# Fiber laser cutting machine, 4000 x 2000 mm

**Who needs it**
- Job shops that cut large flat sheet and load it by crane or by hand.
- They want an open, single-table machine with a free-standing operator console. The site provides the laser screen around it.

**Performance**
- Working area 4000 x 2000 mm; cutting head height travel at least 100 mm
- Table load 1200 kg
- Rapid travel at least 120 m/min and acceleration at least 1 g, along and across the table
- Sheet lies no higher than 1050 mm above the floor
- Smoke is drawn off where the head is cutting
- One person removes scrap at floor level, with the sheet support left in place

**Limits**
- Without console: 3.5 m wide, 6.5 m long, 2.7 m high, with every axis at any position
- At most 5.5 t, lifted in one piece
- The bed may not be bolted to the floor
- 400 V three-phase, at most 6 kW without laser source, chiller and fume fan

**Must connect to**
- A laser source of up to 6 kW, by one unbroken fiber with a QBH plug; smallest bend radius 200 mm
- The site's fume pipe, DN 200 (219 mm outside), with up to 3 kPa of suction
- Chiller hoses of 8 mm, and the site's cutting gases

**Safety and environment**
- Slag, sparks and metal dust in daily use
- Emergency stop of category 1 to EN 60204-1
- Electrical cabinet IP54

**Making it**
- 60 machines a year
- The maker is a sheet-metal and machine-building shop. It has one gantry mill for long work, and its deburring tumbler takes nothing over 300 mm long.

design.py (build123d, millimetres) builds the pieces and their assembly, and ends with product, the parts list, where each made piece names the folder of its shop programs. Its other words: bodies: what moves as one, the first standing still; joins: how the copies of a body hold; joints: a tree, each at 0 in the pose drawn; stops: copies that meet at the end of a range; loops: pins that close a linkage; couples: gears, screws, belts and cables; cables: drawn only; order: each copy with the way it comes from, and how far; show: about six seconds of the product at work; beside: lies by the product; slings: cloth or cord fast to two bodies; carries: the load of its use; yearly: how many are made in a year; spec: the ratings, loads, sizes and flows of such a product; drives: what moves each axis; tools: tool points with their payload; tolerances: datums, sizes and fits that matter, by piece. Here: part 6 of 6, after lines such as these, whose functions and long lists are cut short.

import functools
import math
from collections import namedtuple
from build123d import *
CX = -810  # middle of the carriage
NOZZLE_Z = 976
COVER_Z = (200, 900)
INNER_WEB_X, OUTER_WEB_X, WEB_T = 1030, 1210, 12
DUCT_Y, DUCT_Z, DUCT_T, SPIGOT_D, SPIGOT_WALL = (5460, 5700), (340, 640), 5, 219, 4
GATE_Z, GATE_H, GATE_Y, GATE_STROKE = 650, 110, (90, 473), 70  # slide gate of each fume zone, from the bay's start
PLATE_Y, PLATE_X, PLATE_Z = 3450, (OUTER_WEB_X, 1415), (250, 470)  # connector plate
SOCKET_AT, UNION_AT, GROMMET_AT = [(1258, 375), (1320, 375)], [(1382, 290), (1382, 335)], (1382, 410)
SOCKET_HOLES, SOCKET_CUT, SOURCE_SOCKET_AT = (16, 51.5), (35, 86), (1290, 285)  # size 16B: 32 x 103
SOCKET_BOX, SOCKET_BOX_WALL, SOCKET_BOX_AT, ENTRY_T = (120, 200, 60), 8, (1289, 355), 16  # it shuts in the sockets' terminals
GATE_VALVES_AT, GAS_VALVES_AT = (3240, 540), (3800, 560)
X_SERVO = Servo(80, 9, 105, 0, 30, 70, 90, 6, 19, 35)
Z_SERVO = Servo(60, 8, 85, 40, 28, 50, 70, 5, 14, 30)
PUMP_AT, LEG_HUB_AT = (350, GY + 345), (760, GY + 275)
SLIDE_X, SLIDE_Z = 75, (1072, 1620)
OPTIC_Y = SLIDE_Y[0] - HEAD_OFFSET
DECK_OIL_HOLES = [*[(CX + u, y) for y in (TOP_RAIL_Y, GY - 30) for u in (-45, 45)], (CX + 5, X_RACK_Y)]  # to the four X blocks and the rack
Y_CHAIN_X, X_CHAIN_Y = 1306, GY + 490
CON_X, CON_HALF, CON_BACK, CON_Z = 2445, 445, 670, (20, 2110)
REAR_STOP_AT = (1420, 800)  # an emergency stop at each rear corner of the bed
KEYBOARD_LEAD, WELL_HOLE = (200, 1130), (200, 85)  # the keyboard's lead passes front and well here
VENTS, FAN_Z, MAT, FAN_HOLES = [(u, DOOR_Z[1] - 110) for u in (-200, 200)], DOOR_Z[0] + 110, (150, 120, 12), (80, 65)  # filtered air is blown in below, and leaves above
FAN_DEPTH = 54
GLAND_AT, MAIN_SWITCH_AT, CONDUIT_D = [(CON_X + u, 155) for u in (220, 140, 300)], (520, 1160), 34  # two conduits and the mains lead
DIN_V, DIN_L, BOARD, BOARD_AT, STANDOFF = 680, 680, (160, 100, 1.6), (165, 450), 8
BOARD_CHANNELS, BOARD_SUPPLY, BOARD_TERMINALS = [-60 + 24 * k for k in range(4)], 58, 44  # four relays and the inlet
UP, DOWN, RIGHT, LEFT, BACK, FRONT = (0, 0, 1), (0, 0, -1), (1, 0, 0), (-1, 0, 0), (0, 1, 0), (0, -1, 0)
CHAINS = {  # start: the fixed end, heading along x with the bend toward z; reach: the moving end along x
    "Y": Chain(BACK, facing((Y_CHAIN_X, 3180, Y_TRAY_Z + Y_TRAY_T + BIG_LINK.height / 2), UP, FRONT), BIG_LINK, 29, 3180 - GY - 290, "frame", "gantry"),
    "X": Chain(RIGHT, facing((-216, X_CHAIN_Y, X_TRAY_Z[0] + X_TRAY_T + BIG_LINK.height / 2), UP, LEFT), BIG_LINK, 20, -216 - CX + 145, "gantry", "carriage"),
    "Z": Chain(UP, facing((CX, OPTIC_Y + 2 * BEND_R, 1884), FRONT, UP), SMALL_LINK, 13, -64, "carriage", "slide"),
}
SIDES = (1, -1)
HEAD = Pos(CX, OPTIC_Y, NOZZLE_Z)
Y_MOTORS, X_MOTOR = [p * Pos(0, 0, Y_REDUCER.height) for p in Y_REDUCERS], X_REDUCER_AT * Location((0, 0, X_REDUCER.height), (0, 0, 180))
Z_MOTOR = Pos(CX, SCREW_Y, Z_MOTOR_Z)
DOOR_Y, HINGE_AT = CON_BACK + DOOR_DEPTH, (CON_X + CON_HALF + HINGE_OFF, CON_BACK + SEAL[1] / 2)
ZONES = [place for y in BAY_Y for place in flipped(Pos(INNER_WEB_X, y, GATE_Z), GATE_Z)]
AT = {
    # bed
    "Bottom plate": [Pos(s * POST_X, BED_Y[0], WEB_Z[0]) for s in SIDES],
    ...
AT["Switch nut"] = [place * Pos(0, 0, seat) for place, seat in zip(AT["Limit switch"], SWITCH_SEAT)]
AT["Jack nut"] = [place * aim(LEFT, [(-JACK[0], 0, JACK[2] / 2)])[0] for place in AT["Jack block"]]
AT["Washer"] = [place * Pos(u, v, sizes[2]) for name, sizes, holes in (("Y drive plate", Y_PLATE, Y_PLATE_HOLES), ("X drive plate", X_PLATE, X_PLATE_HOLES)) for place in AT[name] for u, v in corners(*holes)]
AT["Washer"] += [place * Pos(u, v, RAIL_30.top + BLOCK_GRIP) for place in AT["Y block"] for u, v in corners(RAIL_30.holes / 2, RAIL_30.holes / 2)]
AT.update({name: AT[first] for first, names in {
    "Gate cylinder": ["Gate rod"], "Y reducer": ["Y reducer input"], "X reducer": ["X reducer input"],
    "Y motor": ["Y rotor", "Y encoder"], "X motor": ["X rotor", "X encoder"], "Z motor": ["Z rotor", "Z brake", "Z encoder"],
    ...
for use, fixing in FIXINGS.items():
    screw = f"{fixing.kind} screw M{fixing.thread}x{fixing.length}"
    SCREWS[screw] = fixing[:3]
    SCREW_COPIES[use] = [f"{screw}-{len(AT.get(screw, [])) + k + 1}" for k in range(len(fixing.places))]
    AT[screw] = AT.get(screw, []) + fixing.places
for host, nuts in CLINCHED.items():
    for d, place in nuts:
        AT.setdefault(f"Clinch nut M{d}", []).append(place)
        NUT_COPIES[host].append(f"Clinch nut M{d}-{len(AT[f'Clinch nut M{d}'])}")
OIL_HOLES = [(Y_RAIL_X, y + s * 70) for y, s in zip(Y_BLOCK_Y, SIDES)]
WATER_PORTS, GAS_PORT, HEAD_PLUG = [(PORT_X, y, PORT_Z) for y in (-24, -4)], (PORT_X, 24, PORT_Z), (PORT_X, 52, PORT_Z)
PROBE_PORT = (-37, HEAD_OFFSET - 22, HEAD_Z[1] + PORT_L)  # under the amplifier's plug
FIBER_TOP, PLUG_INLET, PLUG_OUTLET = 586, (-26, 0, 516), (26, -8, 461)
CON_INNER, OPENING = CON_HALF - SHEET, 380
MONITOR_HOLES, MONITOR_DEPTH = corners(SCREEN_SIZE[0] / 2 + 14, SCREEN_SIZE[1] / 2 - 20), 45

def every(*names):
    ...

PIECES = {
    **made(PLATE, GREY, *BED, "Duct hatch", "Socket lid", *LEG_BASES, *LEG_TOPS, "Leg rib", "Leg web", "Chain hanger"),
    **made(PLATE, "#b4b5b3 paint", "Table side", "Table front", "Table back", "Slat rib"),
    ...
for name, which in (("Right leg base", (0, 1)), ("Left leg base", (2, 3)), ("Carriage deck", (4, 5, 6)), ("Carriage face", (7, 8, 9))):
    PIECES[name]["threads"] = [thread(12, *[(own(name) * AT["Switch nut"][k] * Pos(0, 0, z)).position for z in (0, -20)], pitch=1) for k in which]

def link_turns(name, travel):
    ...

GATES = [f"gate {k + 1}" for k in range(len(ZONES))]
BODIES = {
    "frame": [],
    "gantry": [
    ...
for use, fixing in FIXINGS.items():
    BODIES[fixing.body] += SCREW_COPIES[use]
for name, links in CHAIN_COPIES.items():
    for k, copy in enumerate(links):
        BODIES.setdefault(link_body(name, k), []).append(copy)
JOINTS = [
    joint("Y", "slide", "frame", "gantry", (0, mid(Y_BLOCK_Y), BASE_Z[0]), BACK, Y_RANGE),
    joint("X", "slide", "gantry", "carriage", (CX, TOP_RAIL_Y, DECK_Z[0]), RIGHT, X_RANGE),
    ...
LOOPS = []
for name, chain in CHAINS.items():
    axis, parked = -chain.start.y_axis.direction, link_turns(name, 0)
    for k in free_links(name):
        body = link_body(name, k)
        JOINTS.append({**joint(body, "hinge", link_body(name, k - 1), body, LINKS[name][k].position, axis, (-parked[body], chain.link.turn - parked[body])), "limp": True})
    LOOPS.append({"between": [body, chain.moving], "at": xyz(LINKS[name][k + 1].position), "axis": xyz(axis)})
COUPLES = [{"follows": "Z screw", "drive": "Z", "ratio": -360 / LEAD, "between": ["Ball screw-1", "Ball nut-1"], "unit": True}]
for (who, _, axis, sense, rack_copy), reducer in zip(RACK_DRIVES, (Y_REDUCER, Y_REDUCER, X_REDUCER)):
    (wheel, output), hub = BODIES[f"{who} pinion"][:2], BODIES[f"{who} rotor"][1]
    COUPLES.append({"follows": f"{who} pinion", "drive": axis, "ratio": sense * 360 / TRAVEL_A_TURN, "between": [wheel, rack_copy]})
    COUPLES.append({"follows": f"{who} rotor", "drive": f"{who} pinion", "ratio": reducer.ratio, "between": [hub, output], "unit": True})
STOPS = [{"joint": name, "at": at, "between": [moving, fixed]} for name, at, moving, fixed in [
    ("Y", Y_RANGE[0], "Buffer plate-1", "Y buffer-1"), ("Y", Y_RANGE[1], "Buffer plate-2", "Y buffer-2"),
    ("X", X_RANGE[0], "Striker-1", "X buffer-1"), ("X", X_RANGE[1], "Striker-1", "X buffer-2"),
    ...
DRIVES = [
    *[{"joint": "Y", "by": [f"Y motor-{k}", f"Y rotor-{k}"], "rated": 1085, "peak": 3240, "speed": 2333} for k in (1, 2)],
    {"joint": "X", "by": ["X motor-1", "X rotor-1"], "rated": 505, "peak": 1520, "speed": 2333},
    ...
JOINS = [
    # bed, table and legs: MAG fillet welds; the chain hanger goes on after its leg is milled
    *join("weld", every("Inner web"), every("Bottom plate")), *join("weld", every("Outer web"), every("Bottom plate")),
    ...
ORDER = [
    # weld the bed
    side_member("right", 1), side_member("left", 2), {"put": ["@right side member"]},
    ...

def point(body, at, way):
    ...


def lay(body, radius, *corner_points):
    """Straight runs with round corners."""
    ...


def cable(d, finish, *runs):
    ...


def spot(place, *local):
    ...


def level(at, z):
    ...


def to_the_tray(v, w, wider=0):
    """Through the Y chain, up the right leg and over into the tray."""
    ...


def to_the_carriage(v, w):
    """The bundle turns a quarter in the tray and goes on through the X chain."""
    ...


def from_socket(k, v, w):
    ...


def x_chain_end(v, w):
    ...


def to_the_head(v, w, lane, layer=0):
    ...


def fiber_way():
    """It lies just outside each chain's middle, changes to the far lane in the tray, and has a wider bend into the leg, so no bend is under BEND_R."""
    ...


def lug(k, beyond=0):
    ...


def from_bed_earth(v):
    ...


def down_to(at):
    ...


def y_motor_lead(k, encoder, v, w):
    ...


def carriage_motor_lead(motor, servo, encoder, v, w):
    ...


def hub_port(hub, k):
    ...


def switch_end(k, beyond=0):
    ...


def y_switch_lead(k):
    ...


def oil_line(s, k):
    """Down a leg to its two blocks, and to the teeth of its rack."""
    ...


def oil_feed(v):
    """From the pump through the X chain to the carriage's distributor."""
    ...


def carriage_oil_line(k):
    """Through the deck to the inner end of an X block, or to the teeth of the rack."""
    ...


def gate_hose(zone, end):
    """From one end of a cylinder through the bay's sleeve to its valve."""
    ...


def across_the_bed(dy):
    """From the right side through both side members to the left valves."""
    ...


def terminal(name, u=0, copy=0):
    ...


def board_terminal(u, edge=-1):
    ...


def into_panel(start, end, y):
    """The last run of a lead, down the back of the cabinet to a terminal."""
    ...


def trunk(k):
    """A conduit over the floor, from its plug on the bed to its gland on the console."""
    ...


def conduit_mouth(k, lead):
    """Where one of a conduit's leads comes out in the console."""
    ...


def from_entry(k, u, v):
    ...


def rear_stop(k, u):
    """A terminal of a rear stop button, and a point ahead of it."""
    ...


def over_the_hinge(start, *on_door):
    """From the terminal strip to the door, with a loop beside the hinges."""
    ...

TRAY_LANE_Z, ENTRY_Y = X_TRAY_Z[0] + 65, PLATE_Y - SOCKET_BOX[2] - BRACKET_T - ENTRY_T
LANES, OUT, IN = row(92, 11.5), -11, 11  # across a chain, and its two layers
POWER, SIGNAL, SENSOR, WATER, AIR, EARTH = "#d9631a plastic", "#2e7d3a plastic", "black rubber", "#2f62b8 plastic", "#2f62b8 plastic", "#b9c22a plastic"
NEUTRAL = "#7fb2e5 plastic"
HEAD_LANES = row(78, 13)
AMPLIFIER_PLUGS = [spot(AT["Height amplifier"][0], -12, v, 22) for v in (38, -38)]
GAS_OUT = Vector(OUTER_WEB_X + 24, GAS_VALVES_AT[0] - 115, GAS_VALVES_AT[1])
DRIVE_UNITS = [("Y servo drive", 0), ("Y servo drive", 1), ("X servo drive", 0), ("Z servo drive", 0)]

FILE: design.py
PANEL_LEADS = [
    (10, POWER, terminal("Breaker", 14), terminal("Line filter", -14)), (10, POWER, terminal("Line filter", 14), terminal("Contactor", 14)),
    (7, POWER, terminal("Breaker"), terminal("Control breaker", 4)), (7, POWER, terminal("Control breaker", -4), terminal("Power supply", 30)),
    (4, NEUTRAL, terminal("Terminal strip", -126), terminal("Power supply", 39)), (4, EARTH, terminal("Terminal strip", -133), terminal("Power supply", 47)),
    *[(8, POWER, terminal("Contactor", -20 + 8 * k), terminal(name, 12, copy)) for k, (name, copy) in enumerate(DRIVE_UNITS)],
    *[(9, POWER, conduit_mouth(0, 2 * k), terminal(name, 0, copy)) for k, (name, copy) in enumerate(DRIVE_UNITS)], (5, EARTH, conduit_mouth(0, 1), terminal("Terminal strip", -85)),
    *[(7, SIGNAL, conduit_mouth(1, k), terminal(name, -12, copy)) for k, (name, copy) in enumerate(DRIVE_UNITS)],
    *[(6, POWER, terminal(name, 6, copy), terminal("Braking resistor", 0, k)) for k, (name, copy) in enumerate(DRIVE_UNITS[:3])],
    *[(5, SIGNAL, terminal(name, -18, copy), terminal("Computer", -90 + 15 * k)) for k, (name, copy) in enumerate(DRIVE_UNITS)],
    *[(5, SENSOR, terminal("Power supply", -40 + 12 * k), end) for k, end in enumerate((terminal("Terminal strip", 140), terminal("Computer", 100), terminal("Height controller", 40), terminal("Safety relay", 6)))],
    (4, SENSOR, terminal("Safety relay", -6), terminal("Contactor", 22)), (5, SENSOR, terminal("Safety relay", 9), board_terminal(BOARD_SUPPLY)),
    (4, SIGNAL, terminal("Z servo drive", 6), board_terminal(BOARD_CHANNELS[0], 1)),
    *[(4, SIGNAL, terminal("Computer", 69 + 5 * k), board_terminal(u, 1)) for k, u in enumerate(BOARD_CHANNELS[1:])],
    (5, SIGNAL, terminal("Computer", 85), terminal("Height controller", -40)), (6, SIGNAL, conduit_mouth(1, 4), terminal("Height controller")),
    *[(4, SENSOR, board_terminal(u), terminal("Terminal strip", 117 + 5 * k)) for k, u in enumerate(BOARD_CHANNELS)],
    (8, SIGNAL, conduit_mouth(1, 5), terminal("Computer", -20)), (5, SIGNAL, conduit_mouth(1, 6), terminal("Computer", -32)), (8, SENSOR, conduit_mouth(1, 7), terminal("Terminal strip", 45)),
    (5, SENSOR, terminal("Safety relay", -9), terminal("Terminal strip", 75)),
    *[(4, SENSOR, terminal("Safety relay", u), terminal(name, v, copy)) for name, copy in DRIVE_UNITS for u, v in ((-3, 18), (16, 15))],  # safe torque off, and quick stop
    (4, SIGNAL, terminal("Height controller", 20), terminal("Z servo drive", -6)),
    (4, SENSOR, conduit_mouth(0, 7), terminal("Terminal strip", 117)),  # Z brake
]
BUTTON_ENDS = [*[(spot(place, 0, 0, -52), terminal("Computer", 8 * k) if k < 4 else terminal("Safety relay", 3)) for k, place in enumerate(AT["Button contacts"])], (spot(AT["Stop contacts"][0], 0, 0, -60), terminal("Safety relay"))]
BUTTON_ENDS += [(spot(AT["Monitor"][0], u, -110, -MONITOR_DEPTH), end) for u, end in ((-100, terminal("Computer", 50)), (100, terminal("Terminal strip", 145)))]
MAIN_IN, MAIN_OUT = [spot(AT["Main contacts"][0], u, 0, -75) for u in (12, -12)]
KEYS, FAN = spot(AT["Keyboard"][0], KEYBOARD_LEAD[0], 70, 7), spot(AT["Cabinet fan"][0], 0, 0, FAN_DEPTH)

# Electrics
# 400 V three-phase with neutral, 20 A: mains lead > covered inlet terminals > main switch > breaker > line filter > contactor > four servo drives.
# 230 V, 6 A, taken ahead of the three-wire filter: breaker > control breaker > 24 V supply > neutral terminal > mains lead.
# Earth: mains lead > earth terminals > console, door and 24 V supply; by the first conduit > bed > beam, carriage and slide. The height sensor's current returns this way.
# 24 V, 14.6 A, by fuse terminals where a lead is thin: computer 2.5 A, monitor 1.3 A, head 2 A, valves 1.7 A, gas regulator 0.2 A, oil pump 0.5 A, Z brake 0.3 A, fan 0.3 A, relays and sensors 1 A.
# Y motors: two drives of 17 A peak; X: 11 A; Z: 5.5 A. The Y and X drives each have a braking resistor. Each motor has a screened 4 x 1.5 mm2 lead in the first conduit, and an encoder lead in the second.
# These, the height signal and the sensor bus run from the sockets straight to their drive, controller or computer, where their screens are clamped; only mains, earth, 24 V and the stop loop use the terminal strip.
# Z brake: the Z drive's brake output > relay K1 of the relay board > terminal strip > first conduit > two more cores in the Z motor's lead. A Zener diode drops it in 20 ms; the drive holds its torque for 100 ms after that output falls.
# Air, oxygen and nitrogen valves: K2 to K4, by the lead that passes the right gate valves.
# Gas regulator: 24 V and the motion card's 0-10 V by a screened lead of its own, which brings the pressure switch back to the card; without gas the beam stays off.
# Limit switches and oil pump: the two sensor hubs, on the computer's sensor bus; the gate valves are on it too. The computer brakes each axis for its soft limits; a limit switch gives a quick stop.
# Focus motor: its driver is in the head, with 24 V and RS485 by the head's lead. Nozzle > amplifier > height controller > Z drive.
# Stop buttons, on the console and at both rear corners, and the switch on the laser screen's door: two channels in series, by the second conduit, to the safety relay; the fifth button resets it. The stop is of category 1 (EN 60204-1):
# the instant contacts open the source's interlock, the relay board's 24 V and the drives' quick-stop inputs, so the beam goes out, the gas shuts, the brake falls in while Z is still held,
# and Y and X brake at peak thrust, from full speed in 0.15 s and 0.18 m. The delayed contacts take the torque off and drop the contactor 0.5 s later. A drive that trips or loses its supply shorts its motor.
# Source socket: the source's interlock and modulation, the chiller's alarm, and the switch on the door of the site's laser screen, whose cores join the stop loop in the second socket.
# Source, chiller, fan and gas supply stand apart: water ends at the unions, gas at the manifold, fumes at the spigot. The fiber runs on unbroken to the source
# Water: first union > fiber plug > head > second union.
# The pump oils the Y blocks and racks, and by the carriage's distributor the X blocks and rack; the Z blocks and the ball nut are greased by hand, with the prow off.
CABLES = [
    *[cable(d, finish, y_motor_lead(k, encoder, LANES[k], w)) for k in (0, 1) for d, finish, encoder, w in ((10, POWER, 0, OUT), (7, SIGNAL, 1, IN))],
    *[cable(d, finish, carriage_motor_lead(motor, servo, encoder, v, w)) for motor, servo, v in ((X_MOTOR, X_SERVO, LANES[2]), (Z_MOTOR, Z_SERVO, LANES[3])) for d, finish, encoder, w in ((9, POWER, 0, OUT), (7, SIGNAL, 1, IN))],
    cable(8, "#e8c21c plastic", fiber_way()),
    *[cable(8, WATER, [point("frame", (x, PLATE_Y - 20, z), FRONT)], to_the_head(LANES[k], w, lane), down_to(spot(HEAD, port))) for (x, z), k, w, lane, port in zip(UNION_AT, (6, 7), (OUT, IN), (HEAD_LANES[3], HEAD_LANES[2]), (PLUG_INLET, WATER_PORTS[1]))],
    cable(8, WATER, down_to(spot(HEAD, PLUG_OUTLET)), down_to(spot(HEAD, WATER_PORTS[0]))),
    cable(
        10, SENSOR, lay("frame", 50, GAS_OUT, GAS_OUT + Vector(0, -60, 0), (Y_CHAIN_X + LANES[5], PLATE_Y + 80, PLATE_Z[1] + 30), (Y_CHAIN_X + LANES[5], PLATE_Y - 10, PLATE_Z[1] + 30)),
        to_the_head(LANES[5], OUT, HEAD_LANES[1]), down_to(spot(HEAD, GAS_PORT)),
    ),
    cable(7, SENSOR, from_socket(1, LANES[6], IN), to_the_head(LANES[6], IN, HEAD_LANES[4]), down_to(spot(HEAD, 30, 20, 640)), down_to(spot(HEAD, HEAD_PLUG))),
    cable(6, SENSOR, from_socket(1, LANES[5], IN), to_the_head(LANES[5], IN, HEAD_LANES[5]), down_to(spot(HEAD, -34, 10, 680)), down_to(AMPLIFIER_PLUGS[0])),
    cable(4, SENSOR, down_to(AMPLIFIER_PLUGS[1]), down_to(spot(HEAD, PROBE_PORT))),
    # earth
    cable(5, EARTH, lay("frame", 16, (SOCKET_AT[0][0], PLATE_Y - 16, SOCKET_AT[0][1] + 36), (SOCKET_AT[0][0], lug(0).Y, SOCKET_AT[0][1] + 36), level(lug(0), SOCKET_AT[0][1] + 36), lug(0))),
    cable(5, EARTH, from_bed_earth(LANES[4]), to_the_tray(LANES[4], 0), lay("gantry", 25, (1090, X_CHAIN_Y, TRAY_LANE_Z + LANES[4]), (lug(1, 40).X, X_CHAIN_Y, TRAY_LANE_Z + LANES[4]), (lug(1, 40).X, X_CHAIN_Y - 120, lug(1).Z), lug(1, 40), lug(1))),
    cable(5, EARTH, from_bed_earth(LANES[3]), to_the_carriage(LANES[3], 0), lay("carriage", 25, x_chain_end(LANES[3], 0), x_chain_end(LANES[3], 0) + Vector(45, 0, 0), lug(2, 40), lug(2))),
    cable(5, EARTH, from_bed_earth(LANES[5]), to_the_head(LANES[5], 0, HEAD_LANES[3], 10), down_to((lug(3).X - 15, OPTIC_Y + 10, SLIDE_Z[1] + 100)), down_to(lug(3, 90) + Vector(0, -20, 0)), down_to(lug(3))),
    cable(5, EARTH, lay("frame", 20, terminal("Terminal strip", -145), terminal("Terminal strip", -145) + Vector(0, 200, 0), (lug(4).X, 585, lug(4, 80).Z), lug(4, 80), lug(4))),

    cable(5, EARTH, over_the_hinge(terminal("Terminal strip", -139), (lug(5, 80).X, DOOR_Y - 50, DIN_V - 100), lug(5, 80), lug(5))),
    cable(6, SIGNAL, lay("frame", 20, (SOCKET_AT[1][0], PLATE_Y - 16, SOCKET_AT[1][1] - 36), (SOCKET_AT[1][0], PLATE_Y - 50, SOCKET_AT[1][1] - 36), (SOURCE_SOCKET_AT[0], PLATE_Y - 50, SOURCE_SOCKET_AT[1]), (SOURCE_SOCKET_AT[0], PLATE_Y - 14, SOURCE_SOCKET_AT[1]))),
    # sensor bus and its branches
    cable(6, SENSOR, from_socket(1, LANES[4], OUT), to_the_tray(LANES[4], OUT), lay("gantry", 25, (1080, X_CHAIN_Y + OUT, TRAY_LANE_Z + LANES[4]), (1020, X_CHAIN_Y + OUT, TRAY_LANE_Z + LANES[4]), level(hub_port(0, 6), 1360), hub_port(0, 6))),
    cable(6, SENSOR, from_socket(1, LANES[4], IN), to_the_carriage(LANES[4], IN), lay("carriage", 30, x_chain_end(LANES[4], IN), (hub_port(1, 7).X, X_CHAIN_Y - LANES[4], x_chain_end(0, IN).Z), level(hub_port(1, 7), 1640), hub_port(1, 7))),
    *[cable(4, SENSOR, y_switch_lead(k)) for k in range(4)],
    *[cable(4, SENSOR, lay("carriage", 15, switch_end(k), level(switch_end(k), 1525 + 6 * (k - 4)), level(hub_port(1, k - 4), 1525 + 6 * (k - 4)), hub_port(1, k - 4))) for k in (4, 5, 6)],
    *[cable(4, SENSOR, lay("carriage", 20, switch_end(k), switch_end(k, 50), level(hub_port(1, k - 4), switch_end(k).Z), hub_port(1, k - 4))) for k in (7, 8, 9)],
    cable(4, SENSOR, lay("gantry", 20, (PUMP_AT[0] + 10, PUMP_AT[1] - 30, 1370), (hub_port(0, 7).X, PUMP_AT[1] - 30, 1370), level(hub_port(0, 7), 1350), hub_port(0, 7))),
    # oil
    *[cable(4, "white plastic", oil_line(s, k)) for s in SIDES for k in range(len(OIL_HOLES) + 1)],
    cable(4, "white plastic", oil_feed(LANES[1])), *[cable(4, "white plastic", carriage_oil_line(k)) for k in range(len(DECK_OIL_HOLES))],
    # rear stop buttons
    cable(6, SENSOR, lay("frame", 25, *from_entry(1, -8, 34), (OUTER_WEB_X + 15, ENTRY_Y - 20, PLATE_Z[1] + 20), *[(x, rear_stop(1, 0)[0].Y, PLATE_Z[1] + 20) for x in (OUTER_WEB_X + 15, rear_stop(1, -8)[0].X)], *rear_stop(1, -8))),
    cable(6, SENSOR, lay("frame", 25, *rear_stop(1, 8)[::-1], *[(s * REAR_STOP_AT[0], DUCT_Y[1], COVER_Z[0] + 15) for s in SIDES], *rear_stop(2, 0))),
    # valves
    cable(5, SIGNAL, lay("frame", 20, *from_entry(1, 8, 34), (SOCKET_BOX_AT[0], ENTRY_Y - 20, GAS_OUT.Z), (SOCKET_BOX_AT[0], GAS_VALVES_AT[0] - 105, GAS_OUT.Z))),
    cable(6, SENSOR, lay("frame", 20, (SOCKET_AT[1][0], PLATE_Y - 16, SOCKET_AT[1][1] + 38), (SOCKET_AT[1][0], GATE_VALVES_AT[0] + 30, SOCKET_AT[1][1] + 38), (OUTER_WEB_X + 24, GATE_VALVES_AT[0] + 30, 450), (OUTER_WEB_X + 24, GATE_VALVES_AT[0] + 30, GATE_VALVES_AT[1] - 28))),
    cable(6, SENSOR, lay("frame", 20, (OUTER_WEB_X + 25, GATE_VALVES_AT[0] + 42, GATE_VALVES_AT[1] + 16), (OUTER_WEB_X + 25, GAS_OUT.Y, GATE_VALVES_AT[1] + 16))),
    cable(8, AIR, lay("frame", 25, (OUTER_WEB_X + 12, GATE_VALVES_AT[0] + 46, GATE_VALVES_AT[1]), (OUTER_WEB_X + 12, GAS_OUT.Y, GATE_VALVES_AT[1]))),
    *[cable(6, finish, across_the_bed(dy)) for finish, dy in ((SENSOR, -5), (AIR, 5))],
    *[cable(6, AIR, gate_hose(zone, end)) for zone in range(len(ZONES)) for end in (0, 1)],
    # console
    *[cable(CONDUIT_D, SENSOR, trunk(k)) for k in (0, 1)],
    cable(14, SENSOR, lay("frame", 50, (GLAND_AT[2][0], CON_BACK + 700, 7), (GLAND_AT[2][0], CON_BACK + 400, 7), (GLAND_AT[2][0], CON_BACK + 180, GLAND_AT[2][1]), *into_panel(Vector(GLAND_AT[2][0], 0, GLAND_AT[2][1]), terminal("Terminal strip", -118), 600))),
    cable(10, POWER, lay("frame", 35, MAIN_IN, MAIN_IN + Vector(-80, 0, 0), (MAIN_IN.X - 80, 620, MAIN_IN.Z - 200), *into_panel(MAIN_IN, terminal("Terminal strip", -108), 620)[1:])),
    cable(10, POWER, lay("frame", 35, MAIN_OUT, MAIN_OUT + Vector(-130, 0, 0), (MAIN_OUT.X - 130, 560, MAIN_OUT.Z - 150), *into_panel(MAIN_OUT, terminal("Breaker", -14), 560)[1:])),
    *[cable(d, finish, lay("frame", 4 * d, start, *into_panel(start, end, 560 + 12 * (k % 7)))) for k, (d, finish, start, end) in enumerate(PANEL_LEADS)],
    *[cable(4, SENSOR, lay("frame", 20, start, *into_panel(start, end, 600 + 6 * k))) for k, (start, end) in enumerate(BUTTON_ENDS)],
    cable(4, SENSOR, lay("frame", 15, KEYS, KEYS + Vector(0, 40, 0), (KEYS.X, KEYS.Y + 40, KEYBOARD_LEAD[1]), *into_panel(Vector(KEYS.X, 0, KEYBOARD_LEAD[1]), terminal("Computer", 60), 590))),
    cable(3, SENSOR, over_the_hinge(terminal("Terminal strip", 100), (CON_X + OPENING + 20, FAN.Y - 4, FAN_Z + 160), (CON_X + OPENING - 60, FAN.Y - 12, FAN_Z + 60), FAN + Vector(0, -12, 0), FAN)),
]


def pose(t):
    def ramp(start, end):
        return (1 - math.cos(math.pi * min(max((t - start) / (end - start), 0), 1))) / 2

    out, down, angle = ramp(0, 2) - ramp(6, 8), ramp(1.9, 2.4) - ramp(5.6, 6), math.tau * ramp(2.5, 5.5)
    axes = {"Y": -2500 * out + 400 * math.sin(angle), "X": 1300 * out - 400 * (1 - math.cos(angle)), "Z": 40 * out - 76 * down}
    links = {body: turn - link_turns(name, 0)[body] for name in CHAINS for body, turn in link_turns(name, axes[name]).items()}
    return {**axes, "focus": -8 * down, GATES[2]: GATE_STROKE * down, GATES[3]: GATE_STROKE * down, **links}


FRAMES = 12  # a second
SHOW = [{"move": {name: round(value, 5) for name, value in pose(k / FRAMES).items()}, "seconds": 1 / FRAMES, "steady": True} for k in range(1, 8 * FRAMES + 1)]

product = {
    "name": "Fiber laser cutting machine 4000 x 2000",
    "yearly": 60,
    "pieces": PIECES,
    "bodies": BODIES,
    "joins": JOINS,
    "joints": JOINTS,
    "loops": LOOPS,
    "couples": COUPLES,
    "stops": STOPS,
    "drives": DRIVES,
    "tolerances": {"together": [["Carriage face", "Riser"]]},  # the risers are clamped to the face and reamed with it for their pins
    # a bellows folds like cloth between its two frames
    "slings": [*[[copy, "frame", "gantry"] for copy in every("Front bellows", "Rear bellows")], *[[copy, "gantry", "carriage"] for copy in every("Left bellows", "Right bellows")]],
    "cables": CABLES,
    "order": ORDER,
    "show": SHOW,
    "tools": [{"on": "Nozzle-1", "at": [CX, OPTIC_Y, NOZZLE_Z], "payload_kg": 0}],  # the head touches nothing
    "carries": [{"on": every("Slat", "Baffle slat"), "newtons": 12000}],
    "beside": ["Console floor-1"],  # the whole console stands by the machine on its own feet
    "spec": {"grams": 4500000, "volts": 400, "watts": 6000},
}
